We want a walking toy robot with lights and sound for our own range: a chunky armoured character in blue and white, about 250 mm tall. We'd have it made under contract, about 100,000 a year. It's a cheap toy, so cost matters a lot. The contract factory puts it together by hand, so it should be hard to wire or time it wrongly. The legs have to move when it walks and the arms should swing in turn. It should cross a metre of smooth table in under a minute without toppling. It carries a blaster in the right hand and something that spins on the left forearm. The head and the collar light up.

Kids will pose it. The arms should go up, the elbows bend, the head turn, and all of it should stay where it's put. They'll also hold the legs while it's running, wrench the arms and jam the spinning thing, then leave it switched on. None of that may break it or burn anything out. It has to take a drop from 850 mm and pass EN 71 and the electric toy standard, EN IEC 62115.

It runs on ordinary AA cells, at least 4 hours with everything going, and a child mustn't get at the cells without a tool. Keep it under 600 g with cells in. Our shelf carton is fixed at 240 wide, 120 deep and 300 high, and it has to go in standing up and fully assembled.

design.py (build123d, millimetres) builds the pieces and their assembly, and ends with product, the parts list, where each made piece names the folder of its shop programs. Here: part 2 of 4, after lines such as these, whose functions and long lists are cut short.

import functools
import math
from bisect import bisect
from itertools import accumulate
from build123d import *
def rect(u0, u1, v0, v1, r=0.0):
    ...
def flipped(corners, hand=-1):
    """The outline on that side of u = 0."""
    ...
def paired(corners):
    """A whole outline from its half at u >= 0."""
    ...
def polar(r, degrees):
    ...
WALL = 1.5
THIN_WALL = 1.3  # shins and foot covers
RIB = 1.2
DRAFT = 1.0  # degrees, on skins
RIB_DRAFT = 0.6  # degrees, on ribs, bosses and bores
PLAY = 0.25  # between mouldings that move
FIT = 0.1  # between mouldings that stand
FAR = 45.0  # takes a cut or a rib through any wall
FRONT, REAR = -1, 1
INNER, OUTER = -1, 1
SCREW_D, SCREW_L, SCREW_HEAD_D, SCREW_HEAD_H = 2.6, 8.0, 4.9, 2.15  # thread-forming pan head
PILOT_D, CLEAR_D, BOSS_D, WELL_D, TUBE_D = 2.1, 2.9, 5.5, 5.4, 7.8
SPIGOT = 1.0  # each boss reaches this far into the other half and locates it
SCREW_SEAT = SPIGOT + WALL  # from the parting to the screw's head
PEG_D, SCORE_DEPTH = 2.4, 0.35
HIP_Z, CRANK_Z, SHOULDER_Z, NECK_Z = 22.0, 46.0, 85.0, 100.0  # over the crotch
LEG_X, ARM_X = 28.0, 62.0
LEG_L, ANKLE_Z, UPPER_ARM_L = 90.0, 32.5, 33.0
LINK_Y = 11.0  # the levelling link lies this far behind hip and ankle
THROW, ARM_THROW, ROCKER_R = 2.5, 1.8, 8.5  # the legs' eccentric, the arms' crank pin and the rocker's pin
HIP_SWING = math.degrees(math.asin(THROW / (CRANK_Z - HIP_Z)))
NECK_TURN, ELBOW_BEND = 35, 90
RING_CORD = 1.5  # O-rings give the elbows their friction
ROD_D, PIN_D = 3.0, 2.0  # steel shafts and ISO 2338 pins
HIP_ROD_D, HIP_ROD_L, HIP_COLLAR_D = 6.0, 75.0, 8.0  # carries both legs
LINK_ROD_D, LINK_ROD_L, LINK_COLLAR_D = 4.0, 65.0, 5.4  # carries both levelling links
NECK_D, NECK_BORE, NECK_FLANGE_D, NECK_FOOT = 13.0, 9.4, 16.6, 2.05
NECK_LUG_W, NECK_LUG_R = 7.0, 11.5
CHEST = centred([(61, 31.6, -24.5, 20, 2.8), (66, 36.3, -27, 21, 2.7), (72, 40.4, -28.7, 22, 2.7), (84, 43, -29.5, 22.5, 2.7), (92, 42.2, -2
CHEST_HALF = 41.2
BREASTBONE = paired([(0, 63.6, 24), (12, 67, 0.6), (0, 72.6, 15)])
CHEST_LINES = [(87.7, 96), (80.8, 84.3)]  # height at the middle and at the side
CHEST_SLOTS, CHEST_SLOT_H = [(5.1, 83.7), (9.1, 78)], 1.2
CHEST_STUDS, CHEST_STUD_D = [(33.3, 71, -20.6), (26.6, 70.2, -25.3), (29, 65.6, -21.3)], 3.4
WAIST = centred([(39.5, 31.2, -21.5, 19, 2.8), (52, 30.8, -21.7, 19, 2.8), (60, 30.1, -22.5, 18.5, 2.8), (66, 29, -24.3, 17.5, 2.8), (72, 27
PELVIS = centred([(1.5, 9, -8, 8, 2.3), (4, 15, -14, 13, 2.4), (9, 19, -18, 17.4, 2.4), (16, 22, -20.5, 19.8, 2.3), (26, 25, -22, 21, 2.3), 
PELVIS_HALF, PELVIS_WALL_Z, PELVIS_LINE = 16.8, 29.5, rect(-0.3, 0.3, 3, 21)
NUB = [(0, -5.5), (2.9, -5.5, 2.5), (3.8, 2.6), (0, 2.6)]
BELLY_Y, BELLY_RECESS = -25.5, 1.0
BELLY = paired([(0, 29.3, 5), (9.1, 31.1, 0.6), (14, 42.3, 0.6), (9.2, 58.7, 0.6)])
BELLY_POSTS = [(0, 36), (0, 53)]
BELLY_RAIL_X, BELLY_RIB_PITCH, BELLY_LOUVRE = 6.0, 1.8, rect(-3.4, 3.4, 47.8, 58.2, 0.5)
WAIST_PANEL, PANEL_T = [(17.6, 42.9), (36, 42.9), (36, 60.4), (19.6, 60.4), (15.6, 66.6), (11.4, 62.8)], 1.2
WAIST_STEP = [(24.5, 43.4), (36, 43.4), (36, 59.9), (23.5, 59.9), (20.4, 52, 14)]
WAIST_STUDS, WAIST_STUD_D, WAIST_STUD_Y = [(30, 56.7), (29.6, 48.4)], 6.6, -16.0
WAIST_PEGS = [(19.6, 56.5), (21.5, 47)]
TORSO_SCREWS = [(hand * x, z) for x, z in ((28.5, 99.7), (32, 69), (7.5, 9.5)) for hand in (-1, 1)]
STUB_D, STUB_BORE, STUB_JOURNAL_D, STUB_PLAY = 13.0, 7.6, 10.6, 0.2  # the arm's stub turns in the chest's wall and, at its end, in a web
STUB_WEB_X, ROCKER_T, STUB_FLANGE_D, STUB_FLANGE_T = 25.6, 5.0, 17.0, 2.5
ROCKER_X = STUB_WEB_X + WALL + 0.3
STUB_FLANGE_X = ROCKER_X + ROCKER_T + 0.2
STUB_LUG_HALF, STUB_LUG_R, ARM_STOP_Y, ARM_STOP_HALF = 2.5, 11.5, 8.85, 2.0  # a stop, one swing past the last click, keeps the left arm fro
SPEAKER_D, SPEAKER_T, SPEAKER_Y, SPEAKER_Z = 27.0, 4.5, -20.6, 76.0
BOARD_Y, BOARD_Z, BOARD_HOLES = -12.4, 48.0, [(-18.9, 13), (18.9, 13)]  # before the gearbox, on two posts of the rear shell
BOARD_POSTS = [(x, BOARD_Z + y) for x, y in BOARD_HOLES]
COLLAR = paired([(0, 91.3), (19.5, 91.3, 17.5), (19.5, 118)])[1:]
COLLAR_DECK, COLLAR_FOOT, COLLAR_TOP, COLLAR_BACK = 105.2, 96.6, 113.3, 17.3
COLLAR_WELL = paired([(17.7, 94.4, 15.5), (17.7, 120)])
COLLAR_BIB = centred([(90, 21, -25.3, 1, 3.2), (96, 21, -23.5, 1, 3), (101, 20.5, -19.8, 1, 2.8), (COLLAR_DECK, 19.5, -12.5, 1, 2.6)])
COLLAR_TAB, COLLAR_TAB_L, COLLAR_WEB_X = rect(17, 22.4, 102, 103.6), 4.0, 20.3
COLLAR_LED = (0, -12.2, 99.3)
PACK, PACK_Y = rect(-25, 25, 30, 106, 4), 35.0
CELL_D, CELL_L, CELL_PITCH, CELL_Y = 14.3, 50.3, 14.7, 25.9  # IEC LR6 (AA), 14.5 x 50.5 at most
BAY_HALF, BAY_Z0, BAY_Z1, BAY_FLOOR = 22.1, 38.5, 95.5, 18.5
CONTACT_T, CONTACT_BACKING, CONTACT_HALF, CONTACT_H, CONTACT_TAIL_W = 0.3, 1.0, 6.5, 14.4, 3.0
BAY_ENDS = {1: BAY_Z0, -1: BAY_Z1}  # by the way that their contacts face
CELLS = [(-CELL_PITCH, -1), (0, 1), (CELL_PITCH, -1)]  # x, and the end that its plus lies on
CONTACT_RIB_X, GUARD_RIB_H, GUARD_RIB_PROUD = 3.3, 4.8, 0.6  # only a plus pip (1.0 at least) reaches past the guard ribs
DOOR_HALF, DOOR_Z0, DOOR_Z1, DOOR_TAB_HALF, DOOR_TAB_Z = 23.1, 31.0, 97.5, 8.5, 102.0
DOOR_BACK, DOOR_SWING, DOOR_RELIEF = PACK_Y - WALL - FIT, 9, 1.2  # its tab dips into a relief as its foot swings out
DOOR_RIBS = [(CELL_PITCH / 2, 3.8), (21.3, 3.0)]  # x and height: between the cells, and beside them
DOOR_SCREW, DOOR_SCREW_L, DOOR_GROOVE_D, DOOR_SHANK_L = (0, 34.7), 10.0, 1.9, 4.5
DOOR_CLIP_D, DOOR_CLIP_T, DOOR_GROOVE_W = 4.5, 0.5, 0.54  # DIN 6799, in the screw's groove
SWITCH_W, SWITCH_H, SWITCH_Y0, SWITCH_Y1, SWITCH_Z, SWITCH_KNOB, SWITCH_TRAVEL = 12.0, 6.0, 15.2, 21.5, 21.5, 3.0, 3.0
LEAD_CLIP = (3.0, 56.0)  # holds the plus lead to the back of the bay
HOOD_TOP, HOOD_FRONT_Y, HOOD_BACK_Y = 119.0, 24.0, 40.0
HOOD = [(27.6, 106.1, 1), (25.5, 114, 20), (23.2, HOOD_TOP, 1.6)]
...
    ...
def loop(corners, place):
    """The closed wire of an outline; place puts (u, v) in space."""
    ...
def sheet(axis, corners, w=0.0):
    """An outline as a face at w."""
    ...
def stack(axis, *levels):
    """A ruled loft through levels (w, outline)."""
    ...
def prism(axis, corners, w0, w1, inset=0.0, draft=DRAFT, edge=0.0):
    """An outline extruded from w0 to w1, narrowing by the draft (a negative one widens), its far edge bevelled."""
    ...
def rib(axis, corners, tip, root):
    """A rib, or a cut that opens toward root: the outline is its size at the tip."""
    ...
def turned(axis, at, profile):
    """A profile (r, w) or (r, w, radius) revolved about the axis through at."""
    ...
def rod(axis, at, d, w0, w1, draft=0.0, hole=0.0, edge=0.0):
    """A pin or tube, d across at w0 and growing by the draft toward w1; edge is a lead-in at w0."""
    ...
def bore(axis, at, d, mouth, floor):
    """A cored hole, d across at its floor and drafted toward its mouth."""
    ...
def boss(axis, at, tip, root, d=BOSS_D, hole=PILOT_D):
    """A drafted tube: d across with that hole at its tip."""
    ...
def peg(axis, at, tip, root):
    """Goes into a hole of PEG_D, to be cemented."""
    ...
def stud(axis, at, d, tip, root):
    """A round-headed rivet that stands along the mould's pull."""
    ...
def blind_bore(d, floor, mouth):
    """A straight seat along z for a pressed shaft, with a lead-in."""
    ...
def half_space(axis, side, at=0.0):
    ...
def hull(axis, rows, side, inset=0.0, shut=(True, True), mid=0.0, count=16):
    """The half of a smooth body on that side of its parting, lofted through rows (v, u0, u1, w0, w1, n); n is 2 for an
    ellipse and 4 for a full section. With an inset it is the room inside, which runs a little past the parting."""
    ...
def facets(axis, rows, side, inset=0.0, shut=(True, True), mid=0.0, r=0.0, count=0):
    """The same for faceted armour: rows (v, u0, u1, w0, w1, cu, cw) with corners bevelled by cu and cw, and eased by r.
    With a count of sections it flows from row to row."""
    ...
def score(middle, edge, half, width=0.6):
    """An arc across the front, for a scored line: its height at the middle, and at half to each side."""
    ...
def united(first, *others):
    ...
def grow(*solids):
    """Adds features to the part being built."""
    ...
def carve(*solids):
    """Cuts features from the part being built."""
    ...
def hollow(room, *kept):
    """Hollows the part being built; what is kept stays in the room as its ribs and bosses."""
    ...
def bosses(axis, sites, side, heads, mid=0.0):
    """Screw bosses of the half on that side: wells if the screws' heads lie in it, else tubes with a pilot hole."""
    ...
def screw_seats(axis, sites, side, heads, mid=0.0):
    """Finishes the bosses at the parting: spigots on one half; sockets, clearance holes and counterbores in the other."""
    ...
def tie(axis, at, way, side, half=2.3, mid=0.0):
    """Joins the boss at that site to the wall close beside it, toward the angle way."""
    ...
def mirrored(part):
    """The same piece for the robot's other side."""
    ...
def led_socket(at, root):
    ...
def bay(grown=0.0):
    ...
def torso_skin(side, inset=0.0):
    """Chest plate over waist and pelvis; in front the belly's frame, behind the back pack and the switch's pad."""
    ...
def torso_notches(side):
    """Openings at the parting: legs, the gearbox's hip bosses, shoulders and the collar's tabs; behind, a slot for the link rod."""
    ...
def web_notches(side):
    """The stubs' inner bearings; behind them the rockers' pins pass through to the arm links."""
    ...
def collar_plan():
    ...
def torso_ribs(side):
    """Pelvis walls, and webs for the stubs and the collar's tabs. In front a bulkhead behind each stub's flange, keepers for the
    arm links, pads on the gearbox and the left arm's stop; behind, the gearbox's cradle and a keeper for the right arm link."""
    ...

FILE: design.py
def torso_front_windows():
    """The collar's opening, sound slots, and holes for the panels' pegs."""
    slots = [prism("Y", rect(-half, half, z - CHEST_SLOT_H / 2, z + CHEST_SLOT_H / 2, 0.55), -26.3, -FAR, draft=-RIB_DRAFT) for half, z in CHEST_SLOTS]
    holes = [rod("Y", (hand * x, z), PEG_D, -12.5, -FAR) for x, z in WAIST_PEGS for hand in (-1, 1)]
    return [prism("Y", COLLAR, 1, -FAR, draft=-RIB_DRAFT), *slots, *holes, *(rod("Y", at, PEG_D, BELLY_Y + 4, -FAR) for at in BELLY_POSTS)]


def make_torso_front():
    with BuildPart() as torso:
        grow(torso_skin(FRONT), turned("Z", (0, 0), NUB) & half_space("Y", FRONT))
        grow(*(stud("Y", (hand * x, z), CHEST_STUD_D, y, -8) for x, z, y in CHEST_STUDS for hand in (-1, 1)))
        grow(hull("Y", WAIST, FRONT, -0.6) & prism("Y", BREASTBONE, -20, -FAR))
        under = hull("Y", CHEST, FRONT, SCORE_DEPTH, count=20)
        carve(*(score(*line, CHEST_HALF) - under for line in CHEST_LINES))
        carve(prism("Y", PELVIS_LINE, -6, -FAR, draft=0) - hull("Y", PELVIS, FRONT, SCORE_DEPTH, count=20))
        carve(rib("Y", shrunk(BELLY, -FIT), BELLY_Y + BELLY_RECESS, -FAR))
        # the speaker's ring with its ledge, open at the top for the collar
        r, grow_r = SPEAKER_D / 2 + FIT, lean(22, DRAFT)
        ring = turned("Y", (0, SPEAKER_Z), [(r + 0.03, SPEAKER_Y + 2.5), (r + RIB, SPEAKER_Y + 2.5), (r + RIB + grow_r, -40), (r - 1 - grow_r, -40), (r - 1, SPEAKER_Y), (r, SPEAKER_Y)])
        ring &= rib("Y", rect(-20, 20, 50, SPEAKER_Z + 10), -10, -FAR)
        hollow(torso_skin(FRONT, WALL), *bosses("Y", TORSO_SCREWS, FRONT, False), *torso_ribs(FRONT), ring)
        carve(*torso_notches(FRONT), *web_notches(FRONT))
        carve(*torso_front_windows())
        screw_seats("Y", TORSO_SCREWS, FRONT, False)
    return torso.part


def torso_rear_windows():
    """The switch's slot, and slots for the contacts' tails."""
    half = (SWITCH_KNOB + SWITCH_TRAVEL) / 2 + PLAY
    knob = rib("Y", rect(-half, half, SWITCH_Z - SWITCH_KNOB / 2 - PLAY, SWITCH_Z + SWITCH_KNOB / 2 + PLAY), SWITCH_Y1 - 1, FAR)
    tail = CONTACT_TAIL_W / 2 + PLAY
    slots = [(way * x, end, end + way * (CONTACT_BACKING + CONTACT_T + FIT)) for way, end in BAY_ENDS.items() for x in (-CELL_PITCH, CELL_PITCH / 2)]
    return [knob, *(prism("Y", rect(x - tail, x + tail, z0, z1), BAY_FLOOR - 3, BAY_FLOOR + 0.01, draft=0) for x, z0, z1 in slots)]


def bay_ribs():
    """Each contact stands between ribs behind it and keepers before its edges; guard ribs keep a reversed cell off it, and low ribs part the cells."""
    ribs, top = [], BAY_FLOOR + 7
    for way, end in BAY_ENDS.items():
        back, front = end + way * (CONTACT_BACKING - 0.1), end + way * (CONTACT_BACKING + CONTACT_T + 0.1)
        for x, plus in ((x + hand * CONTACT_RIB_X, plus) for x, plus in CELLS for hand in (-1, 1)):
            ribs.append(rib("Y", rect(x - RIB / 2, x + RIB / 2, end - way, back), top + 3, BAY_FLOOR - 1))
            if plus == way:
                proud = end + way * (CONTACT_BACKING + CONTACT_T + GUARD_RIB_PROUD)
                ribs.append(rib("Y", rect(x - 0.7, x + 0.7, end - way, proud), BAY_FLOOR + GUARD_RIB_H, BAY_FLOOR - 1))
        for x in (k * CELL_PITCH / 2 for k in (-3, -1, 1, 3)):
            ribs.append(rib("Y", rect(x - 1.6, x + 1.6, front, front + way * 1.4), BAY_FLOOR + 2.9, BAY_FLOOR - 1))
        for x in (k * CELL_PITCH / 2 for k in (-3, -way, 3)):
            ribs.append(rib("Y", rect(x - 0.6, x + 0.6, end - way, front + way * 0.4), top, BAY_FLOOR - 1))
    return [*ribs, *(rib("Y", rect(x - RIB / 2, x + RIB / 2, BAY_Z0 + 8, BAY_Z1 - 8), BAY_FLOOR + 3, BAY_FLOOR - 1) for x in (-CELL_PITCH / 2, CELL_PITCH / 2))]


def door_rebate(grown=0.0):
    """The door's seat, and the deeper relief under its top edge and tab."""
    seat = rib("Y", shrunk(rect(-DOOR_HALF, DOOR_HALF, 20, BAY_Z1), -FIT - grown), DOOR_BACK - grown, FAR)
    relief = paired([(DOOR_HALF + 0.3, BAY_Z1 - 0.2), (DOOR_HALF + 0.3, DOOR_Z1 + 0.2), (DOOR_TAB_HALF + 0.1, DOOR_Z1 + 0.2), (DOOR_TAB_HALF + 0.1, DOOR_TAB_Z + 0.2)])
    return united(seat, rib("Y", shrunk(relief, -FIT - grown), DOOR_BACK - DOOR_RELIEF - grown, FAR))


def pack_pilots():
    """For the door's screw, with a well for its clip, and for the hood's screws."""
    well = bore("Y", DOOR_SCREW, DOOR_CLIP_D + 0.5, FAR, PACK_Y - DOOR_SHANK_L - 0.3)
    return [bore("Y", DOOR_SCREW, PILOT_D - 0.1, FAR, PACK_Y - DOOR_SCREW_L - 0.8), well, *(bore("Y", at, PILOT_D - 0.1, FAR, PACK_Y + SCREW_SEAT - SCREW_L - 1) for at in HOOD_MOUNTS)]


def board_posts():
    """Drafted posts from the back of the bay, and a pair of fins that grip the plus lead."""
    (x, z), back = LEAD_CLIP, BAY_FLOOR - WALL
    fins = [rib("Y", [(x + way * u, v) for u, v in ((WIRE_D / 2 + 0.05, z - 2), (WIRE_D / 2 + RIB, z - 2), (WIRE_D / 2 + RIB, z + 2), (WIRE_D / 2 + 0.05, z + 2))], back - 2.6, back + 0.5) for way in (-1, 1)]
    return [*(rod("Y", at, BOSS_D, BOARD_Y, back + 0.5, RIB_DRAFT) for at in BOARD_POSTS), *fins]


def post_holes():
    """Each post has a pilot hole, and is cored from the bay."""
    floor = BOARD_Y + SCREW_L
    return [hole for at in BOARD_POSTS for hole in (bore("Y", at, PILOT_D - 0.1, BOARD_Y - 1, floor), bore("Y", at, 2.7, BAY_FLOOR + 0.5, floor + 2 * WALL))]


def make_torso_rear():
    with BuildPart() as torso:
        grow(torso_skin(REAR), turned("Z", (0, 0), NUB) & half_space("Y", REAR))
        bay_block = rib("Y", rect(-26, 26, BAY_Z0 - WALL, BAY_Z1 + WALL), BAY_FLOOR - WALL, FAR)
        under_door = [rib("Y", rect(-26, 26, PACK[0][1], BAY_Z1), DOOR_BACK - WALL, FAR), rib("Y", paired([(26, BAY_Z1 - 1), (26, DOOR_Z1 + 1.6), (10, DOOR_Z1 + 1.6), (10, 108)]), DOOR_BACK - DOOR_RELIEF - WALL, FAR)]
        blind = [rod("Y", DOOR_SCREW, BOSS_D + 2.4, PACK_Y - DOOR_SCREW_L - 2, FAR, RIB_DRAFT), *(rod("Y", at, BOSS_D, PACK_Y + SCREW_SEAT - SCREW_L - 2.2, FAR, RIB_DRAFT) for at in HOOD_MOUNTS)]
        blind += [tie("Y", at, 90, REAR, mid=PACK_Y + SCREW_SEAT - SCREW_L - 2.2) for at in HOOD_MOUNTS]
        x, z = SWITCH_W / 2 + FIT, SWITCH_H / 2 + FIT
        nest = prism("Y", rect(-x - RIB, x + RIB, SWITCH_Z - z - RIB, SWITCH_Z + z + RIB), SWITCH_Y1 - 2.9, FAR, draft=0) - prism("Y", rect(-x, x, SWITCH_Z - z, SWITCH_Z + z), 0, SWITCH_Y1, draft=0)
        hollow(torso_skin(REAR, WALL), *bosses("Y", TORSO_SCREWS, REAR, True), *torso_ribs(REAR), bay_block, *under_door, *blind, nest)
        hollow(bay(), *bay_ribs())
        carve(door_rebate())
        carve(*torso_notches(REAR), *web_notches(REAR))
        grow(*board_posts())
        carve(*torso_rear_windows(), *pack_pilots(), *post_holes())
        screw_seats("Y", TORSO_SCREWS, REAR, True)
        screw_seats("Y", HOOD_MOUNTS, FRONT, False, PACK_Y)
    return torso.part


def waist_panel_room(gap, stud_wall):
    return united(hull("Y", WAIST, FRONT, -gap, mid=0.05, count=16), *(stud("Y", at, WAIST_STUD_D - 2 * stud_wall, WAIST_STUD_Y + stud_wall, 1) for at in WAIST_STUDS))


def make_waist_panel_left():
    """White flank with two studs; its pegs are cemented into the torso."""
    with BuildPart() as panel:
        grow(hull("Y", WAIST, FRONT, -PANEL_T - FIT, count=16) & prism("Y", WAIST_PANEL, 1, -FAR, draft=RIB_DRAFT))
        grow(hull("Y", WAIST, FRONT, -PANEL_T - 0.5, count=16) & prism("Y", WAIST_STEP, 0, -FAR, draft=RIB_DRAFT))
        grow(*(stud("Y", at, WAIST_STUD_D, WAIST_STUD_Y, 0) for at in WAIST_STUDS))
        hollow(waist_panel_room(FIT * 0.6, WALL), *(peg("Y", at, -16.6, -FAR) for at in WAIST_PEGS))
    return panel.part


def make_waist_panel_right():
    return mirrored(make_waist_panel_left())


def belly_panel(staked):
    """Black plate with two rails, a framed louvre between them and ribs beside them, on two posts."""
    back = BELLY_Y + BELLY_RECESS
    face, post = back - RIB, PEG_D - FIT
    with BuildPart() as panel:
        extrude(sheet("Y", BELLY, back), RIB, dir=(0, -1, 0))
        for hand in (-1, 1):
            x = hand * BELLY_RAIL_X
            grow(prism("Y", rect(x - 1.2, x + 1.2, 32, 58, 0.9), face, face - 1.3, edge=0.6))
            grow(*(prism("Y", rect(x - 1.8, x + 1.8, z0, z1, 0.8), face, face - 1.6, edge=0.5) for z0, z1 in ((31.8, 35.5), (40.4, 42.6), (50, 58.2))))
            for z in (35.5 + k * BELLY_RIB_PITCH for k in range(10)):
                reach = BELLY[2][0] - 0.7 - max((BELLY[2][1] - z) * 0.44, (z - BELLY[2][1]) * 0.3)
                grow(prism("Y", flipped(rect(BELLY_RAIL_X + 2.4, reach, z - 0.7, z + 0.7), hand), face, face - 0.5, edge=0.4))
        grow(prism("Y", BELLY_LOUVRE, face, face - 0.4))
        grow(*(prism("Y", rect(-2.4, 2.4, z - 0.7, z + 0.7), face - 0.4, face - 0.9, edge=0.4) for z in (49.8 + k * BELLY_RIB_PITCH for k in range(5))))
        head_d, head_h = 4.0, 0.9
        for at in BELLY_POSTS:
            if staked:
                grow(rod("Y", at, post, back, back + WALL), rod("Y", at, head_d, back + WALL, back + WALL + head_h))
            else:
                grow(rod("Y", at, post, back, back + WALL + head_h * (head_d / post) ** 2))
    return panel.part


def make_belly_panel():
    return belly_panel(staked=True)


def collar_tabs(side):
    return [prism("Y", flipped(COLLAR_TAB, hand), 0, side * COLLAR_TAB_L) for hand in (-1, 1)]


def collar_room(side, inset=WALL):
    if side == FRONT:
        return hull("Y", COLLAR_BIB, FRONT, inset, (False, True), count=8) & prism("Y", COLLAR, 2, -FAR, PLAY + inset, RIB_DRAFT)
    return prism("Z", shrunk(collar_plan(), inset), 0, 200, draft=0)


def collar_notches(side):
    """The neck's bearing, and in front the way over the gearbox and the speaker."""
    neck = rod("Z", (0, 0), NECK_D + FIT, COLLAR_DECK - 3, 200)
    way = rib("Y", rect(-30, 30, 0, COLLAR_FOOT - 0.3), SPEAKER_Y - 0.6, 2)
    return [neck, way] if side == FRONT else [neck]


def make_collar_front():
    """Smoked bib inside a rim that stands just proud of the chest, with a socket for its lamp."""
    with BuildPart() as collar:
        grow(hull("Y", CHEST, FRONT, -0.4, count=20) & prism("Y", COLLAR, 1, -FAR, PLAY / 2, RIB_DRAFT))
        carve(prism("Y", COLLAR_WELL, 1, -FAR, draft=-RIB_DRAFT) - hull("Y", COLLAR_BIB, FRONT, mid=0.3, count=8))
        grow(*collar_tabs(FRONT))
        hollow(collar_room(FRONT), led_socket(COLLAR_LED, -FAR))
        carve(*collar_notches(FRONT))
    return collar.part


def make_collar_rear():
    """The standing half of the collar, with a deck for the neck and two ribs that stop its lug."""
    stop = NECK_LUG_W / 2 * math.cos(math.radians(NECK_TURN)) + NECK_LUG_R * math.sin(math.radians(NECK_TURN)) + 0.05
    with BuildPart() as collar:
        grow(prism("Z", collar_plan(), 0, 200, FIT, 0) & prism("Y", rect(-30, 30, COLLAR_FOOT + 1.2, COLLAR_TOP), 0, FAR))
        grow(*collar_tabs(REAR))
        deck = rib("Y", rect(-30, 30, COLLAR_DECK - WALL + 0.1, COLLAR_DECK - 0.1), -1, FAR)
        stops = [rib("Y", flipped(rect(stop, stop + WALL, COLLAR_DECK - 4, COLLAR_DECK - 1), hand), 5, FAR) for hand in (-1, 1)]
        hollow(collar_room(REAR), deck, *stops)
        carve(*collar_notches(REAR))
    return collar.part


def make_battery_door():
    """Ribbed inside. Its tab hooks under the hood's skirt, and one captive screw locks its foot."""
    outline = paired([(DOOR_HALF, DOOR_Z0, 3), (DOOR_HALF, DOOR_Z1, 3), (DOOR_TAB_HALF, DOOR_Z1, 1), (DOOR_TAB_HALF, DOOR_TAB_Z, 2)])
    with BuildPart() as door:
        extrude(sheet("Y", outline, DOOR_BACK), WALL, dir=(0, 1, 0))
        with BuildSketch(Plane.XZ.offset(FIT - PACK_Y)):
            with Locations((0, 50)), GridLocations(0, 2.5, 1, 5):
                SlotOverall(18, 1.2)
        extrude(amount=-0.5)  # thumb grip
        for x, height in DOOR_RIBS:
            levels = [(DOOR_BACK, RIB / 2, 2.5), (DOOR_BACK - height, RIB / 2 - lean(height, DRAFT), 7)]
            grow(*(stack("Y", *((y, rect(hand * x - half, hand * x + half, BAY_Z0 + end + 2, BAY_Z1 - end)) for y, half, end in levels)) for hand in (-1, 1)))
        carve(rod("Y", DOOR_SCREW, CLEAR_D, 0, FAR))
    return door.part


def hood_skin(side, inset=0.0):
    corners, far = (paired(HOOD), HOOD_FRONT_Y) if side == FRONT else (paired([*HOOD_SKIRT, *HOOD]), HOOD_BACK_Y)
    return prism("Y", corners, PACK_Y - side * inset / 3, far - side * inset, inset, edge=0.9 if not inset else 0)


def hood_notches():
    root, half = shrunk(ANTENNA_ROOT, -FIT), ANTENNA_ROOT_HALF + FIT
    return [prism("Z", flipped(rect(ANTENNA_X + root[0][0], ANTENNA_X + root[1][0], PACK_Y - half, PACK_Y + half), hand), HOOD_TOP - 2.5, 200, draft=0) for hand in (-1, 1)]

def hood_half(side):
    sites = HOOD_SCREWS if side == FRONT else [*HOOD_SCREWS, *HOOD_MOUNTS]
    with BuildPart() as hood:
        grow(hood_skin(side))
        grow(*(stud("Y", (hand * x, z), 2.4, HOOD_FRONT_Y + 1 if side == FRONT else HOOD_BACK_Y - 1, PACK_Y) for x, z in HOOD_RIBS for hand in (-1, 1)))
        hollow(hood_skin(side, WALL), *bosses("Y", sites, side, side == REAR, PACK_Y))
        carve(*hood_notches())
        screw_seats("Y", sites, side, side == REAR, PACK_Y)
    return hood.part


def make_hood_front():
    return hood_half(FRONT)


def make_hood_rear():
    return hood_half(REAR)


def make_antenna():
    """A soft blade on a sleeve with a hinge knob; its flanged foot is shut in the hood."""
    with BuildPart() as antenna:
        grow(prism("Y", ANTENNA_BLADE, 0, 1.8, edge=0.5), prism("Y", ANTENNA_SLEEVE, 0, 2.2, edge=0.4))
        grow(prism("Y", ANTENNA_ROOT, 0, ANTENNA_ROOT_HALF), prism("Y", ANTENNA_FOOT, 0, ANTENNA_FOOT_HALF), stud("Y", ANTENNA_KNOB, 2.8, 2.6, 0))
        mirror(about=Plane.XZ)
    return antenna.part


# ======== Arms


def fork_slot(side, grown=0.0):
    half = TONGUE_HALF + PLAY
    return prism("Y", rect(-half, half, -60, TONGUE_R + PLAY - UPPER_ARM_L), -2 * side, side * 20, -grown, -RIB_DRAFT)


def upper_arm_skin(side, inset=0.0):
    ball = hull("Y", SHOULDER, side, inset) & prism("Y", rect(SHOULDER_FACE, 40, -40, 40), -side, side * 30, inset)
    studs = [stud("Y", at, SHOULDER_STUD_D - 2 * inset, side * (SHOULDER_STUD_Y - inset), side * 2) for at in SHOULDER_STUDS]
    return united(ball, *studs, facets("Y", SHOULDER_CAP, side, inset, r=1.5), hull("Y", UPPER_ARM, side, inset, count=20) - fork_slot(side, inset))


def upper_arm_notches():
    return [rod("X", (0, 0), STUB_BORE, -200, SHOULDER_FACE + 2 * WALL), rod("X", (0, -UPPER_ARM_L), TRUNNION_D + FIT, -TRUNNION_X - 0.3, TRUNNION_X + 0.3)]


def shoulder_stub():
    """The hollow stub: a journal at its end, notches for the rocker's nose, and a flange."""
    r, journal, end = STUB_D / 2, STUB_JOURNAL_D / 2, STUB_END
    step, x0, x1 = (x - ARM_X for x in (ROCKER_X + FIT, STUB_FLANGE_X, STUB_FLANGE_X + STUB_FLANGE_T))
    flange = [(r, x0), (STUB_FLANGE_D / 2, x0 + 0.1), (STUB_FLANGE_D / 2, x1 - 0.1), (r, x1)]
    with BuildPart() as stub:
        grow(turned("X", (0, 0), [(0, end - 0.3), (journal - 0.4, end), (journal, end + 0.4), (journal, step - 0.1), (r - 0.4, step), (r, step + 0.4), *flange, (r, SHOULDER_FACE + 1), (0, SHOULDER_FACE + 1)]))
        with BuildSketch(Plane.YZ.offset(step - 0.5)):
            with PolarLocations(r - DETENT_DEPTH, DETENTS):
                floor, (x, y) = DETENT_FLOOR / 2, polar(2 * DETENT_DEPTH, DETENT_ANGLE / 2)
                Polygon((0, floor), (0, -floor), (x, -floor - y), (x, floor + y), align=None)
        extrude(amount=x0 - step + 0.4, mode=Mode.SUBTRACT)
    return stub.part


@functools.cache
def upper_arm_half(side):
    """Shoulder block with cap, shield and two studs, over the elbow's fork with its pivot cap."""
    with BuildPart() as arm:
        grow(upper_arm_skin(side))
        grow(hull("Y", SHOULDER, side, -0.9) & prism("Y", SHOULDER_SHIELD, side * 8, side * 30))
        if side == FRONT:
            grow(hull("Y", SHOULDER, side, -1.8) & prism("Y", SHOULDER_PLATE, side * 9, side * 30))
            grow(*(stud("Y", (x, z), SHOULDER_DOT_D, y, -12) for x, z, y in SHOULDER_DOTS))
        grow(shoulder_stub() & half_space("Y", side), turned("X", (0, -UPPER_ARM_L), ELBOW_CAP) & half_space("Y", side))
        lug = STUB_FLANGE_X - ARM_X + 0.2
        grow(prism("Y", rect(lug, lug + STUB_FLANGE_T - 0.4, STUB_D / 2 + 0.5, STUB_LUG_R), 0, side * STUB_LUG_HALF))
        hollow(upper_arm_skin(side, WALL), *bosses("Y", UPPER_ARM_SCREWS, side, side == REAR), tie("Y", UPPER_ARM_SCREWS[1], 270, side, 1.2))
        carve(*upper_arm_notches())
        screw_seats("Y", UPPER_ARM_SCREWS, side, side == REAR)
    return arm.part


def make_upper_arm_front_left():
    return upper_arm_half(FRONT)


def make_upper_arm_rear_left():
    return upper_arm_half(REAR)


def make_upper_arm_front_right():
    return mirrored(upper_arm_half(FRONT))


def make_upper_arm_rear_right():
    return mirrored(upper_arm_half(REAR))


def tongue(side, inset=0.0):
    """Round in front; its square rear corner stops the elbow at straight."""
    corners = [(-TONGUE_R, -16), (TONGUE_R, -16), (TONGUE_R, TONGUE_R + PLAY, 0.6), (-TONGUE_R, TONGUE_R + PLAY, TONGUE_R + PLAY)]
    return prism("X", corners, -side * inset / 3, side * (TONGUE_HALF - inset), inset, edge=0 if inset else 0.4)


def trunnion(side):
    return rod("X", (0, 0), TRUNNION_D - 1.5 * FIT, side * TRUNNION_X, side * (TONGUE_HALF - 1), RIB_DRAFT, edge=0.4)


def ring_pad(side):
    return rod("X", (0, 0), TRUNNION_D + 2 * (RING_CORD + WALL), side * (TONGUE_HALF - RING_SEAT - RIB), side * TONGUE_HALF)


def ring_seat(side):
    """A groove round the trunnion; its O-ring presses on the fork."""
    return rod("X", (0, 0), TRUNNION_D + 2 * RING_CORD + 0.6, side * (TONGUE_HALF - RING_SEAT), side * (TONGUE_HALF + 0.1), hole=TRUNNION_D)


def trunnion_core(side, through=False):
    return bore("X", (0, 0), TRUNNION_D - 2.6, 0, side * (TRUNNION_X + 0.1 if through else TRUNNION_X - RIB))


def arm_ribs(heights, x, r, side):
    """Round ribs that run part of the way round a forearm."""
    d = ARM_RIB_D
    return [turned("Z", (side * x, 0), [(0, z - d / 2 - 0.6), (r + d / 2, z - d / 2, d / 2.3), (r + d / 2, z + d / 2, d / 2.3), (0, z + d / 2 + 0.6)]) & half_space("X", side, side * (x + 2)) for z in heights]


def left_forearm_skin(side, inset=0.0):
    wrist = turned("Z", (0, 0), WRIST if not inset else [*((min(r, WRIST[5][0] - inset), z + inset) for r, z in WRIST[:3]), (WRIST[5][0] - inset, -55), (0, -55)]) & half_space("X", side, -side * inset / 3)
    core = hull("X", LEFT_FOREARM, side, inset, count=10)
    if side == OUTER:
        return united(core, hull("X", LEFT_PLATE, side, inset, count=14), wrist, tongue(side, inset))
    piston = prism("X", PISTON, 0, PISTON_X + inset, inset, edge=2.2 - inset / 2)
    ring = [(-3, PISTON[0][0] - 0.4), (PISTON_X + 2, PISTON[0][0] - 0.25), (PISTON_X - 0.35, PISTON[0][0] + 2.1), (PISTON_X - 0.35, 0), (-3, 0)]
    rings = [] if inset else [prism("Z", ring, z - 0.35, z + 0.35, draft=0) for z in PISTON_RINGS]
    pocket = prism("X", POCKET, POCKET_X + inset, -FAR, -inset, -DRAFT).cut(piston, *rings)
    return united(core, facets("X", LEFT_BOX, side, inset, r=0.8), facets("X", LEFT_STEP, side, inset, r=0.8), wrist, tongue(side, inset)) - pocket


def rotor_bearing():
    return rod("Z", (0, 0), ROD_D + PLAY, -200, ROTOR_WEB_Z + 1)


def spinner_can(grown=0.0):
    """The rotor's motor, from its face upward: a circle with two flats."""
    with BuildPart() as can:
        with BuildSketch(Plane.XY.offset(-grown)):
            Circle(SPINNER_W / 2 + grown)
            Rectangle(SPINNER_H + 2 * grown, 2 * SPINNER_W, mode=Mode.INTERSECT)
        extrude(amount=SPINNER_L + 2 * grown)
    return can.part


def spinner_cradle(side):
    """A saddle at each end of the can, notched for its nose and its tags."""
    z0, z1, half = SPINNER_Z, SPINNER_Z + SPINNER_L, SPINNER_W / 2 + WALL
    room = [spinner_can(FIT).moved(Pos(0, 0, z0)), rod("Z", (0, 0), SPINNER_NOSE_D + 0.4, z0 - 3, z0), rib("X", rect(-4.8, 4.8, z1 - 1, z1 + 3), side * 2.3, -2 * side)]
    return [rib("X", rect(-half, half, a, b), -side, side * 20).cut(*room) for a, b in ((z0 - RIB - FIT, z0 + RIB), (z1 - RIB, z1 + RIB + FIT))]


def left_forearm_half(side):
    """Armoured outside, boxed inside with a ringed piston in a pocket; a dial stands on the seam. A web and the wrist carry the
    rotor's pin under its motor, whose leads leave through the inner trunnion."""
    with BuildPart() as arm:
        grow(left_forearm_skin(side), trunnion(side))
        grow(turned("Y", (0, DIAL_Z), DIAL) & half_space("X", side))
        if side == OUTER:
            grow(hull("X", LEFT_CUFF, side, count=4))
            grow(*arm_ribs(LEFT_RIBS, LEFT_RIB_X, LEFT_RIB_R, side))
        web = rib("X", rect(-20, 20, ROTOR_WEB_Z - ROTOR_WEB_T, ROTOR_WEB_Z), -side, side * 20)
        hollow(left_forearm_skin(side, WALL), *bosses("X", LEFT_SCREWS, side, side == INNER), web, ring_pad(side), *spinner_cradle(side))
        carve(trunnion_core(side, side == INNER), ring_seat(side), rotor_bearing())
        screw_seats("X", LEFT_SCREWS, side, side == INNER)
    return arm.part


def make_left_forearm_outer():
    return left_forearm_half(OUTER)


def make_left_forearm_inner():
    return left_forearm_half(INNER)


def blade(sections):
    """One blade along +x, through sections that are given its half chord and half rise."""
    return stack("X", *((r, sections(chord, rise)) for r, chord, rise in BLADE))


def make_rotor():
    """Three pitched and waisted blades, each with a rib, on a cupped hub with a band."""
    t, r = BLADE_T / 2, ROTOR_R
    with BuildPart() as rotor:
        with BuildSketch(Plane.XZ):
            add(Face(loop([(0, -ROTOR_H), (r - 0.15, -ROTOR_H, 2), (r, BLADE_Z), (r - 0.1, ROTOR_BAND_Z), (r - 0.45, ROTOR_BAND_Z + 0.3), (r - 0.55, 0), (0, 0)], Vector)))
        revolve(axis=Axis.Z)
        with PolarLocations(0, ROTOR_BLADES):
            add(blade(lambda chord, rise: [(-chord, BLADE_Z - rise - t), (chord, BLADE_Z + rise - t), (chord, BLADE_Z + rise + t), (-chord, BLADE_Z - rise + t)]))
            add(stack("X", *((x, paired([(1.1, BLADE_Z), (0.3, BLADE_Z + t + height)])) for x, height in BLADE_RIB)))
        floor = WALL - ROTOR_H
        hollow(rod("Z", (0, 0), 2 * (r - 2.1), floor, 1, 1.2), rod("Z", (0, 0), 2 * ROD_D, 1, floor - 1, DRAFT))
        seat = ROTOR_WEB_Z - ROTOR_Z - ROTOR_PIN_L - 0.2  # the knurl's straight seat starts here, with a lead-in and a relief above it
        grip, relief, top = (ROD_D - FIT) / 2, ROD_D / 2 + 0.3, seat + ROTOR_KNURL
        carve(turned("Z", (0, 0), [(0, floor), (1, floor), (1.1, seat), (grip, seat), (grip, top), (relief, top + 0.3), (relief + lean(1 - top, DRAFT), 1), (0, 1)]))
    return rotor.part


def rotor_pin_profile():
    r, head, h = ROD_D / 2, ROTOR_PIN_HEAD_D / 2, ROTOR_PIN_HEAD_H
    return [(0, -ROTOR_PIN_L), (r - 0.3, -ROTOR_PIN_L), (r, 0.3 - ROTOR_PIN_L), (r, 0), (head, 0), (head, h - 0.3), (head - 0.3, h), (0, h)]


def make_rotor_pin():
    """Headed, with a slot for the motor's dog; the knurl at its tip grips the rotor."""
    with BuildPart() as pin:
        with BuildSketch(Plane.XZ):
            Polygon(*rotor_pin_profile(), align=None)
        revolve(axis=Axis.Z)
        with Locations((0, 0, ROTOR_PIN_HEAD_H)):
            Box(2 * ROTOR_PIN_HEAD_D, ROTOR_SLOT_W, 2 * ROTOR_SLOT_DEPTH, mode=Mode.SUBTRACT)
    return pin.part


def make_rotor_dog():
    """About the tip of the motor's shaft, on which its blind bore is pressed home."""
    face = ROTOR_PIN_Z + ROTOR_PIN_HEAD_H + DOG_PLAY - SPINNER_Z + SPINNER_SHAFT_L
    with BuildPart() as dog:
        grow(rod("Z", (0, 0), DOG_D - 0.2, face, DOG_GRIP, RIB_DRAFT))
        grow(prism("Z", rect(-DOG_D / 2 + 0.2, DOG_D / 2 - 0.2, -DOG_T / 2, DOG_T / 2), face, face - ROTOR_SLOT_DEPTH, draft=RIB_DRAFT, edge=0.2))
        carve(blind_bore(SPINNER_SHAFT_D - 0.03, 0, DOG_GRIP))
    return dog.part


def right_forearm_skin(side, inset=0.0):
    collar = [hull("X", RIGHT_COLLAR, side, inset, count=10)] if side > 0 else []
    return united(hull("X", RIGHT_FOREARM, side, inset), *collar, tongue(side, inset))


def wrist_notch(side):
    return rib("X", rect(-FIST_STEM - FIT / 2, FIST_STEM + FIT / 2, -200, FIST_Z + 3), side * (FIST_STEM_X + FIT / 2), -side)


def guard_sockets():
    """The guard's bosses seat in these, and are screwed through their floors."""
    return [hole for at in GUARD_SCREWS for hole in (bore("X", at, BOSS_D + 1.5 * FIT, -FAR, GUARD_BOSS_X), rod("X", at, CLEAR_D, GUARD_BOSS_X - 1, 0))]


def right_forearm_half(side):
    with BuildPart() as arm:
        grow(right_forearm_skin(side), trunnion(side))
        if side > 0:
            grow(prism("X", RIGHT_STRAP, 0, 4.6))
        cups = [rod("X", at, GUARD_CUP_D, GUARD_BOSS_X + WALL, -FAR, RIB_DRAFT) for at in GUARD_SCREWS] if side < 0 else []
        hollow(right_forearm_skin(side, WALL), *bosses("X", RIGHT_SCREWS, side, side > 0), ring_pad(side), *cups)
        carve(trunnion_core(side), ring_seat(side), wrist_notch(side), *(guard_sockets() if side < 0 else []))
        screw_seats("X", RIGHT_SCREWS, side, side > 0)
    return arm.part


def make_right_forearm_outer():
    return right_forearm_half(-1)


def make_right_forearm_inner():
    return right_forearm_half(1)


def make_forearm_guard():
    """The pointed guard; a piece of its own, as it overhangs the elbow's tongue."""
    with BuildPart() as guard:
        grow(hull("X", GUARD, -1))
        grow(*arm_ribs(GUARD_RIBS, 4, 14.5, -1))
        add(prism("X", GUARD_OUTLINE, 1, -25), mode=Mode.INTERSECT)
        forearm = hull("X", RIGHT_FOREARM, -1, -FIT / 2)
        spines = [rib("X", flipped(GUARD_SPINE, way), GUARD_SPINE_X, -FAR) - forearm for way in (-1, 1)]
        hollow(hull("X", GUARD, -1, GUARD_T, (False, False)), *spines, *(rod("X", at, BOSS_D, GUARD_BOSS_X, -FAR, RIB_DRAFT, edge=0.3) for at in GUARD_SCREWS))
        carve(*(bore("X", at, PILOT_D - 0.1, 0, GUARD_BOSS_X + WALL - SCREW_L - 0.8) for at in GUARD_SCREWS))
    return guard.part


def fist_skin(side, inset=0.0):
    return facets("X", FIST, side, inset, r=3)


def fist_notches(side):
    """The stem's hollow, and the blaster grip's seats in front wall and saddle."""
    stem = rib("X", rect(WALL - FIST_STEM, FIST_STEM - WALL, -4, 200), side * (FIST_STEM_X - WALL), -side)
    return [stem, rib("X", rect(-200, SADDLE_Y + 2 * RIB, BLASTER_Z - GRIP_HALF - FIT / 2, BLASTER_Z + GRIP_HALF + FIT / 2), side * (GRIP_X + FIT / 2), -side)]


def fist_half(side):
    """Fingers and thumb on the inner half, knuckles on the outer; the flanged stem is shut in the forearm."""
    flange = FIST_STEM + FIST_FLANGE
    with BuildPart() as fist:
        grow(fist_skin(side), prism("X", rect(-FIST_STEM, FIST_STEM, -1, 3), 0, side * FIST_STEM_X), prism("X", rect(-flange, flange, WALL + 0.45, 2 * WALL + 0.45), 0, side * (FIST_STEM_X + FIST_FLANGE)))
        z0, z1, x = (-21.5, -11, FINGER_X) if side > 0 else (-23.5, -18, -FINGER_X - 1.4)
        grow(*(prism("X", rect(y - FINGER_W / 2, y + FINGER_W / 2, z0, z1, 1.5), side * 9, x, edge=0.8) for y in FINGERS))
        if side > 0:
            grow(prism("X", rect(-12, -2, -9.6, -4.5, 2), 8, FINGER_X + 1, edge=0.8))
        hollow(fist_skin(side, WALL), rib("X", rect(SADDLE_Y, SADDLE_Y + RIB, -FAR, FAR), -side, side * FAR), *bosses("X", FIST_SCREWS, side, side > 0))
        carve(*fist_notches(side))
        screw_seats("X", FIST_SCREWS, side, side > 0)
    return fist.part


def make_fist_outer():
    return fist_half(-1)


def make_fist_inner():
    return fist_half(1)


def barrel(grown=0.0, end=BARREL_END):
    """Round-topped, and tapered where the muzzle goes on."""
    r = BARREL_R + grown
    foot = [(0, end - grown - 0.6), (1, end - grown - 0.6), *([(r - 0.25, end - grown), (r, MUZZLE_TOP + 4)] if end < MUZZLE_TOP else [(r, end - grown)])]
    return turned("Z", (0, 0), [*foot, (r, BARREL_TOP + grown, r - 1.5), (0, BARREL_TOP + grown)])


def blaster_skin(side, inset=0.0):
    past = -side * inset / 3
    return united(barrel(-inset) & half_space("X", side, past), prism("X", STOCK, past, side * (STOCK_HALF - inset), inset, edge=0 if inset else 0.6))


def blaster_notches(side):
    """The grip's hollow, and the hole for the cover's peg."""
    return [rib("X", rect(5, 200, WALL - GRIP_HALF, GRIP_HALF - WALL), side * (GRIP_X - WALL), -side), rod("Y", (0, COVER_PEG_Z), PEG_D, -200, -5)]


def blaster_half(side):
    """Stock and barrel, with a flanged grip that the fist closes on."""
    flanges = [SADDLE_Y - BLASTER_Y - FIT - WALL, SADDLE_Y - BLASTER_Y + RIB + FIT]
    with BuildPart() as blaster:
        grow(blaster_skin(side), prism("X", rect(5, flanges[1] + 1, -GRIP_HALF, GRIP_HALF), 0, side * GRIP_X))
        grow(*(prism("X", rect(y, y + WALL, -GRIP_HALF - WALL, GRIP_HALF + WALL), 0, side * (GRIP_X + WALL)) for y in flanges))
        hollow(blaster_skin(side, WALL), *bosses("X", BARREL_SCREWS, side, side > 0))
        carve(*blaster_notches(side))
        screw_seats("X", BARREL_SCREWS, side, side > 0)
    return blaster.part


def make_blaster_outer():
    return blaster_half(-1)


def make_blaster_inner():
    return blaster_half(1)


def cover_notch():
    return rib("Y", rect(-STOCK_HALF - FIT, STOCK_HALF + FIT, 0, 200), STOCK[-1][0] - FIT, 1)


def make_blaster_cover():
    """A hood over the barrel's head, and the sight rib that runs down from it."""
    with BuildPart() as cover:
        grow(barrel(COVER_R - BARREL_R, COVER_END + WALL) & half_space("Y", FRONT), hull("Y", COVER_RIB, FRONT, mid=-2))
        hollow(united(barrel(FIT / 2), hull("Y", COVER_RIB, FRONT, WALL, mid=-2)), peg("Y", (0, COVER_PEG_Z), 0.5 - BARREL_R + WALL, -FAR))
        carve(prism("Y", rect(-0.3, 0.3, -17.4, 10), -6, -FAR, draft=0) - hull("Y", COVER_RIB, FRONT, SCORE_DEPTH, mid=-2))  # the seam down its rib
        carve(cover_notch())
    return cover.part


def muzzle_bore(grown=0.0):
    r, floor = BARREL_R + FIT + grown, MUZZLE_TIP + WALL - grown
    return turned("Z", (0, 0), [(0, floor), (1.6, floor), (r - 0.9, floor + 6.5, 9), (r - 0.28, BARREL_END - 1), (r, MUZZLE_TOP + 4), (r + lean(40), 20), (0, 20)])


def make_muzzle():
    """A ringed bullet nose with a nub, a scalloped mouth and a lug on each side; a strap runs up behind the barrel."""
    r, profile = MUZZLE_R, [(0, MUZZLE_TOP + 0.8), (1, MUZZLE_TOP + 0.8), (MUZZLE_R, MUZZLE_TOP)]
    for z in MUZZLE_RINGS:
        profile += [(r, z + 0.9, 1), (r - 0.55, z), (r - (z == MUZZLE_RINGS[-1]) * 0.3, z - 0.9, 1)]
    with BuildPart() as muzzle:
        grow(turned("Z", (0, 0), [*profile, (r - 1.8, MUZZLE_TIP + 6.3, 6), (2.4, MUZZLE_TIP, 2), (0, MUZZLE_TIP)]))
        grow(*(stud("X", MUZZLE_LUG, MUZZLE_LUG_D, hand * MUZZLE_LUG_X, hand * 3) for hand in (-1, 1)))
        grow(turned("Z", (0, 0), [(0, MUZZLE_TIP - 0.9), (MUZZLE_NUB_D / 2, MUZZLE_TIP - 0.9, 1), (MUZZLE_NUB_D / 2, MUZZLE_TIP + 1), (0, MUZZLE_TIP + 1)]))
        grow(rod("Z", (0, 0), 2 * r - 0.2, MUZZLE_TOP - 1, -GRIP_HALF - 0.5) & half_space("Y", REAR, MUZZLE_STRAP_Y))
        carve(muzzle_bore(), prism("X", MUZZLE_SCALLOP, -FAR, FAR, draft=0))
    return muzzle.part


# ======== Legs and feet


def thigh_skin(side, inset=0.0):
    hub = [rod("X", (0, 0), HIP_HUB_D - 2 * inset, PELVIS_HALF + PLAY - LEG_X + inset, -5, DRAFT)] if side == INNER else []
    return united(hull("X", THIGH, side, inset, (False, True), count=24), *hub)


def link_slot(grown=0.0):
    """What the link's rod sweeps, as the thigh swings past it; its ends stop a leg that is forced past its stride."""
    r, rise = LINK_ROD_D / 2 + PLAY + grown, LINK_Y * math.sin(math.radians(HIP_SWING))
    return rect(LINK_Y - r, LINK_Y + r, -r - rise, r + rise, r - 0.05)


def thigh_windows(side):
    """Holes for the shin's two bosses."""
    d = (TUBE_D if side == INNER else BOSS_D) + 2 * lean(13) + FIT
    return [rod("X", (y, z - ANKLE_Z - LEG_L), d, side * 6, side * FAR) for y, z in SHIN_SCREWS[:2]]


def fork():
    """Two prongs astride the crank's eccentric, with a lead-in; their free face leans, for the slide that forms it."""
    slot, (tip, top) = ECCENTRIC_D / 2 + FIT, FORK_TOP
    outline = paired([*FORK, (tip, top, 1.5), (slot + 0.6, top), (slot, top - 1), (slot, CRANK_Z - HIP_Z - THROW - slot - 0.2, slot - 0.05)])
    return prism("X", outline, FORK_X1, FORK_X0, draft=RIB_DRAFT) & prism("Y", [(-20, 0), (FORK_X1, 0), (FORK_X1 - lean(30), 30), (-20, 30)], -20, 20, draft=0)


def ring_nest():
    """In the outer half: four fins centre the push-on ring and press it home. The rear one and a rib above hold the link's eye for its rod."""
    seat, r, eye = HIP_RING_X + HIP_RING_T + HIP_PLAY, HIP_RING_D / 2 + HIP_PLAY, LINK_Y - EYE_R - PLAY
    fin = united(rib("X", rect(r - 1.6, eye, -RIB / 2, RIB / 2), seat, 20), prism("X", rect(r, eye - 0.02, 0.02 - RIB / 2, RIB / 2 - 0.02), seat + 1, -1, draft=0))
    over = LINK_Y * math.sin(math.radians(HIP_SWING)) + EYE_R + PLAY
    webs = [rib("X", rect(r, eye + 1, -RIB / 2 + 0.05, RIB / 2 - 0.05), seat + 0.2, 20), rib("X", rect(LINK_Y - 1.5, 20, 3, over + 1), seat + 0.2, 20)]
    return [*(fin.rotate(Axis.X, 90 * k) for k in range(4)), *webs, rib("X", rect(LINK_Y - 1.6, 20, over, over + RIB), -1, 20)]


@functools.cache
def thigh_half(side):
    """Swings on the hip rod and guides the levelling link. The inner half carries the fork, and its tube bears on the push-on ring."""
    tube_end = -side if side == INNER else HIP_RING_X + HIP_RING_H + 0.3
    with BuildPart() as thigh:
        grow(thigh_skin(side), *([fork()] if side == INNER else []))
        guide = [rib("X", link_slot(RIB), side * (LINK_T / 2 + PLAY), side * 20), rib("X", rect(LINK_Y, 20, -3.6, 3.6), side * (LINK_T / 2 + PLAY + 0.3), side * 20)]
        tube = rod("X", (0, 0), HIP_TUBE_D, tube_end, side * 20, RIB_DRAFT)
        hollow(thigh_skin(side, WALL), *bosses("X", THIGH_SCREWS, side, side == INNER), tube, *guide, *(ring_nest() if side == OUTER else []))
        if side == INNER:
            grow(rod("X", (0, 0), HIP_TUBE_D - 0.2, HIP_RING_X - HIP_PLAY, 0))
        hip, link_end = (PELVIS_HALF - LEG_X,) * 2 if side == INNER else (HIP_ROD_L / 2 - LEG_X + 1.5, 8.3)
        carve(bore("X", (0, 0), HIP_ROD_D + HIP_PLAY, -side, hip), rib("X", link_slot(-0.05), link_end, -side), *thigh_windows(side))
        screw_seats("X", THIGH_SCREWS, side, side == INNER)
    return thigh.part


def make_thigh_outer_left():
    return thigh_half(OUTER)


def make_thigh_inner_left():
    return thigh_half(INNER)


def make_thigh_outer_right():
    return mirrored(thigh_half(OUTER))


def make_thigh_inner_right():
    return mirrored(thigh_half(INNER))


def link(length, thickness, width, *eyes):
    """A flat bar with two eyes (radius, bore): one at the origin and one at length along +y."""
    with BuildPart() as bar:
        with BuildSketch():
            Rectangle(width, length, align=(Align.CENTER, Align.MIN))
            for y, (eye, hole) in zip((0, length), eyes):
                with Locations((0, y)):
                    Circle(eye)
                    Circle(hole / 2, mode=Mode.SUBTRACT)
        extrude(amount=thickness / 2, both=True)
    return bar.part


def link_eyes():
    """The levelling link's eyes (radius, bore), at the heel and at the hip."""
    return (EYE_R - (LINK_ROD_D - ROD_D) / 2, ROD_D + LINK_PLAY), (EYE_R, LINK_ROD_D + LINK_PLAY)


def make_levelling_link():
    return link(LEG_L, LINK_T, LINK_W, *link_eyes())

def shin_skin(side, inset=0.0):
    knee = [(z, y0 + KNEE_GROOVE_DEPTH * bool(inset), *rest) for z, y0, *rest in KNEE]
    hub = rod("X", (0, ANKLE_Z), ANKLE_HUB_D - 2 * inset, side * (ANKLE_HUB_X - inset), side * 14, DRAFT, edge=0 if inset else 0.8)
    return united(facets("X", SHIN, side, inset, r=2, count=14), hull("X", CALF, side, inset), facets("X", knee, side, inset, r=2.2), hub)


def shin_notches(side):
    """The hem round the ankle, and the socket for the thigh."""
    return [rib("X", SHIN_HEM, side * 26, -side), hull("X", THIGH, side, -0.15, mid=-side * 0.5, count=24).moved(Pos(0, 0, ANKLE_Z + LEG_L))]


@functools.cache
def shin_half(side):
    """Flared column with a studded calf, a ribbed knee guard with tab, ridge and cheeks, and the ankle's hub."""
    front = KNEE[2][1] + KNEE_GROOVE_DEPTH
    with BuildPart() as shin:
        grow(shin_skin(side), prism("X", KNEE_TAB, 0, side * KNEE_TAB_HALF, edge=0.4))
        grow(prism("X", KNEE_RIDGE, 0, side * KNEE_RIDGE_HALF), prism("X", KNEE_CHEEK, side * 13.4, side * KNEE_CHEEK_X, edge=0.4))
        grow(*(stud("X", (y, z), CALF_STUD_D, side * x, side * 15) for y, z, x in CALF_STUDS))
        carve(*(rib("X", [(front - 1.5, z - KNEE_GROOVE_H / 2), (front, z - 0.3), (front, z + 0.3), (front - 1.5, z + KNEE_GROOVE_H / 2)], side * KNEE_SPINE, side * 20) for z in KNEE_GROOVES))
        ankle = rod("X", (0, ANKLE_Z), ROD_D + 2 * WALL, side * (INSTEP[3][2] - 0.1), side * FAR, RIB_DRAFT)
        hollow(shin_skin(side, THIN_WALL), ankle)
        carve(*shin_notches(side))
        grow(*(tube & shin_skin(side, WALL / 2) & half_space("X", side) for tube in bosses("X", SHIN_SCREWS, side, side == INNER)))
        carve(bore("X", (0, ANKLE_Z), ROD_D + FIT, 0, side * (ANKLE_PIN_L / 2 + 0.5)))
        screw_seats("X", SHIN_SCREWS, side, side == INNER)
    return shin.part


def make_shin_outer_left():
    return shin_half(OUTER)


def make_shin_inner_left():
    return shin_half(INNER)


def make_shin_outer_right():
    return mirrored(shin_half(OUTER))


def make_shin_inner_right():
    return mirrored(shin_half(INNER))


def foot_skin(inset=0.0):
    rim = FOOT_RIM - inset / 3
    base = prism("Z", SOLE, rim, FOOT_DECK - inset, SOLE_WALL + FIT + inset)
    base = base.fillet(2 - inset, base.faces().sort_by(Axis.Z)[-1].edges())
    side = prism("Z", FOOT_SIDE, FOOT_DECK - 4, FOOT_SIDE_Z - inset, inset, edge=1.2 if not inset else 0.3)
    lugs = [prism("Z", lug, rim, FOOT_DECK + 0.6 - inset, SOLE_WALL + FIT + inset, edge=0.15 if inset else 1) for lug in SOLE_LUGS]
    return united(base, side, *lugs, facets("Z", INSTEP, 1, inset, mid=FOOT_DECK - 5, r=2.2))


def ankle_slots():
    r = ROD_D / 2 + PLAY
    return [rib("Z", flipped(rect(12, INSTEP[3][2] + 0.5, -r, r), hand), ANKLE_Z + ROD_D / 2 + FIT, 0) for hand in (-1, 1)]


def link_window():
    return prism("Z", rect(-LINK_T / 2 - PLAY, LINK_T / 2 + PLAY, LINK_Y - EYE_R - 0.6, LINK_Y + EYE_R + 0.6), ANKLE_Z - 4, FAR, draft=0)


def make_foot_cover_left():
    """Toe cap, ribbed instep and studded lugs. Its ribs hold the axles down and stop the pawls; crush ribs clamp the heel pin."""
    (y0, *_), (y1, *_), (y2, *_) = INSTEP[:3]
    z0, z1, z2 = (row[4] for row in INSTEP[:3])
    with BuildPart() as cover:
        grow(foot_skin())
        grow(*(stack("Z", *((z, flipped(corners, hand)) for z, corners in INSTEP_CHEEK)) for hand in (-1, 1)))
        steps = [(y1 + (y2 - y1) * k / (INSTEP_RIBS + 1), z1 + (z2 - z1) * k / (INSTEP_RIBS + 1)) for k in range(1, INSTEP_RIBS + 1)]
        grow(*(prism("X", rect(y - 0.1, y + 2, z - 1, z + 1), -INSTEP_GAP - 0.5, INSTEP_GAP + 0.5, draft=0) for y, z in steps))
        grow(stack("Y", *((y, paired([(1.6, z - 0.5), (0.3, z + 0.9)])) for y, z in ((y0 + 0.5, z0), (y1 - 1, z1 - 0.8)))))  # the toe's ridge
        grow(*(stud("Z", (LUG_STUD_X, y + way * LUG_STUD_PITCH / 2), LUG_STUD_D, FOOT_DECK + 2.6, FOOT_DECK - 1) for y in SOLE_LUG_YS for way in (-1, 1)))
        for hand in (-1, 1):
            grow(stud("Z", flipped([SIDE_STUD], hand)[0], SIDE_STUD_D, FOOT_SIDE_Z + 1.2, FOOT_SIDE_Z - 1))
            grow(*(prism("Z", flipped(corners, hand), FOOT_DECK - 0.5, FOOT_DECK + 0.6, edge=0.3) for corners in DECK_RIBS))
        pins = [y + dy for y in ROLLER_YS for dy in (0, PAWL_Y)]
        keepers = [rib("Z", flipped(rect(CRADLE_X + 0.3, 30, y - RIB / 2, y + RIB / 2), hand), TYRE_D / 2 + PIN_D / 2 + FIT, FAR) for y in pins for hand in (-1, 1)]
        stops = [rib("Z", [(x, y + dy) for x, dy, _ in PAWL_STOP], PAWL_STOP_Z, FAR) for y in ROLLER_YS]
        crush = [rib("Z", flipped(rect(x, x + 1, LINK_Y - 1.5, LINK_Y + 1.5), hand), ANKLE_Z + ROD_D / 2 - 0.03, FAR) for x in (2, CRADLE_X + 0.4) for hand in (-1, 1)]
        hollow(foot_skin(THIN_WALL), *keepers, *stops, *crush, *(boss("Z", at, FOOT_JOINT_Z - SPIGOT, FAR, BOSS_D - 3 * FIT) for at in FOOT_SCREWS))
        carve(*ankle_slots(), link_window())
    return cover.part


def make_foot_cover_right():
    return mirrored(make_foot_cover_left())


def roller_windows():
    return [prism("Z", rect(-ROLLER_HALF - 0.2, ROLLER_HALF + 0.2, y - 6, y + 6, 1), -1, FOOT_RIM + 0.01, draft=0) for y in ROLLER_YS]


def make_sole_left():
    """A tray with windows for the rollers, cradles for axles and pawl pins, and two towers that carry the ankle's pins."""
    axle_z, pin = TYRE_D / 2, PIN_D / 2 + FIT / 2
    with BuildPart() as sole:
        grow(prism("Z", SOLE, SOLE_TOP, SOLE_Z, edge=0.8))
        grow(*(prism("Z", lug, SOLE_TOP, SOLE_Z, edge=0.8) for lug in SOLE_LUGS))
        carve(*(prism("Z", corners, FOOT_RIM, SOLE_TOP + 1, SOLE_WALL, -DRAFT) for corners in (SOLE, *SOLE_LUGS)))
        for hand in (-1, 1):
            grow(*(rib("Z", flipped(rect(CRADLE_X, AXLE_L / 2 + 1.3, y + dy - 2.4, y + dy + 2.4), hand), axle_z + pin, FOOT_RIM) for y in ROLLER_YS for dy in (0, PAWL_Y)))
            grow(rib("Z", flipped(rect(CRADLE_X + 0.2, CRADLE_X + 0.2 + TOWER_T, -3.6, LINK_Y + 3.4), hand), ANKLE_Z + 1, FOOT_RIM))
        grow(rib("Z", rect(-CRADLE_X - 0.5, CRADLE_X + 0.5, 3, 3 + RIB), ANKLE_Z - 6, FOOT_RIM))  # braces the towers
        grow(*(rod("Z", at, TUBE_D - 0.2, FOOT_JOINT_Z, FOOT_RIM, RIB_DRAFT) for at in FOOT_SCREWS))
        for y, z, r, half in [*((y + dy, axle_z, pin, AXLE_L / 2 + 0.2) for y in ROLLER_YS for dy in (0, PAWL_Y)), (0, ANKLE_Z, ROD_D / 2 + FIT / 2, 15), (LINK_Y, ANKLE_Z, ROD_D / 2, 15)]:
            carve(prism("X", [(y - r, z - r, r - 0.01), (y + r, z - r, r - 0.01), (y + r, z + 3), (y - r, z + 3)], -half, half, draft=0))
        carve(*roller_windows())
        screw_seats("Z", FOOT_SCREWS, -1, True, FOOT_JOINT_Z)
    return sole.part


def make_sole_right():
    return mirrored(make_sole_left())


def make_roller():
    """Ratchet wheel, flange and a cored drum for the tyre; it turns on its axle."""
    pitch, flange = 360 / RATCHET_TEETH, RATCHET_W - ROLLER_HALF
    with BuildPart() as roller:
        extrude(sheet("X", [polar(r, k * pitch) for k in range(RATCHET_TEETH) for r in (RATCHET_ROOT, RATCHET_TIP)], -ROLLER_HALF), RATCHET_W, dir=(1, 0, 0))
        grow(rod("X", (0, 0), DRUM_D + 1.6, flange, flange + 1), rod("X", (0, 0), DRUM_D - 0.15, ROLLER_HALF, flange + 1, RIB_DRAFT, edge=0.3))
        hollow(bore("X", (0, 0), DRUM_D - 2.7, ROLLER_HALF + 1, flange + 1), rod("X", (0, 0), PIN_D + 2.3, ROLLER_HALF + 1, flange, RIB_DRAFT))
        carve(bore("X", (0, 0), PIN_D + 2 * FIT, ROLLER_HALF + 1, 0), bore("X", (0, 0), PIN_D + 2 * FIT, -ROLLER_HALF - 1, 0))
    return roller.part


def make_tyre():
    """Slightly crowned, and stretched over the drum."""
    x0, x1, r = TYRE_X - TYRE_W / 2, TYRE_X + TYRE_W / 2, DRUM_D / 2 - 0.23
    with BuildPart() as tyre:
        with BuildSketch(Plane.XY):
            add(sheet("Z", [(x0, r + lean(TYRE_W)), (x1, r), (x1, TYRE_D / 2 - 0.1, 0.5), (TYRE_X, TYRE_D / 2), (x0, TYRE_D / 2 - 0.1, 0.5)]))
        revolve(axis=Axis.X)
    return tyre.part


def make_pawl():
    """Its weighted blade lies on the ratchet; its sleeve spans the cradles."""
    with BuildPart() as pawl:
        extrude(sheet("X", [(y - PAWL_Y, *rest) for y, *rest in PAWL], -ROLLER_HALF), RATCHET_W - 0.6, dir=(1, 0, 0))
        grow(rod("X", (0, 0), PIN_D + 2.2, ROLLER_HALF, -ROLLER_HALF, RIB_DRAFT))
        carve(bore("X", (0, 0), PIN_D + 2 * FIT, ROLLER_HALF + 1, 0), bore("X", (0, 0), PIN_D + 2 * FIT, -ROLLER_HALF - 1, 0))
    return pawl.part


# ======== Drive


def gear_face(teeth, shift, phase):
    """An involute gear's outline, a tooth at that angle."""
    pitch_r, alpha = MODULE * teeth / 2, math.radians(PRESSURE_ANGLE)
    base, tip, root = pitch_r * math.cos(alpha), pitch_r + MODULE * (1 + shift), pitch_r - MODULE * (1.25 - shift)
    thick = MODULE * (math.pi / 2 + 2 * shift * math.tan(alpha)) - BACKLASH / 2

    def half(r):
        a = math.acos(min(base / r, 1))
        return math.degrees(thick / (2 * pitch_r) + math.tan(alpha) - alpha - math.tan(a) + a)

    radii, edges = [max(base, root + 0.05), (max(base, root) + tip) / 2, tip], []
    for k in range(teeth):
        at, following = phase + k * 360 / teeth, phase + (k + 1) * 360 / teeth
        up, down = ([polar(r, at + way * half(r)) for r in radii] for way in (-1, 1))
        gap = [polar(root, at + half(radii[0])), polar(root, following - half(radii[0])), polar(radii[0], following - half(radii[0]))]
        edges += [Edge.make_three_point_arc(*up), Edge.make_line(up[-1], down[-1]), Edge.make_three_point_arc(*down[::-1])]
        edges += [Edge.make_line(a, b) for a, b in zip([down[0], *gap], gap)]
    return Face(Wire(edges))
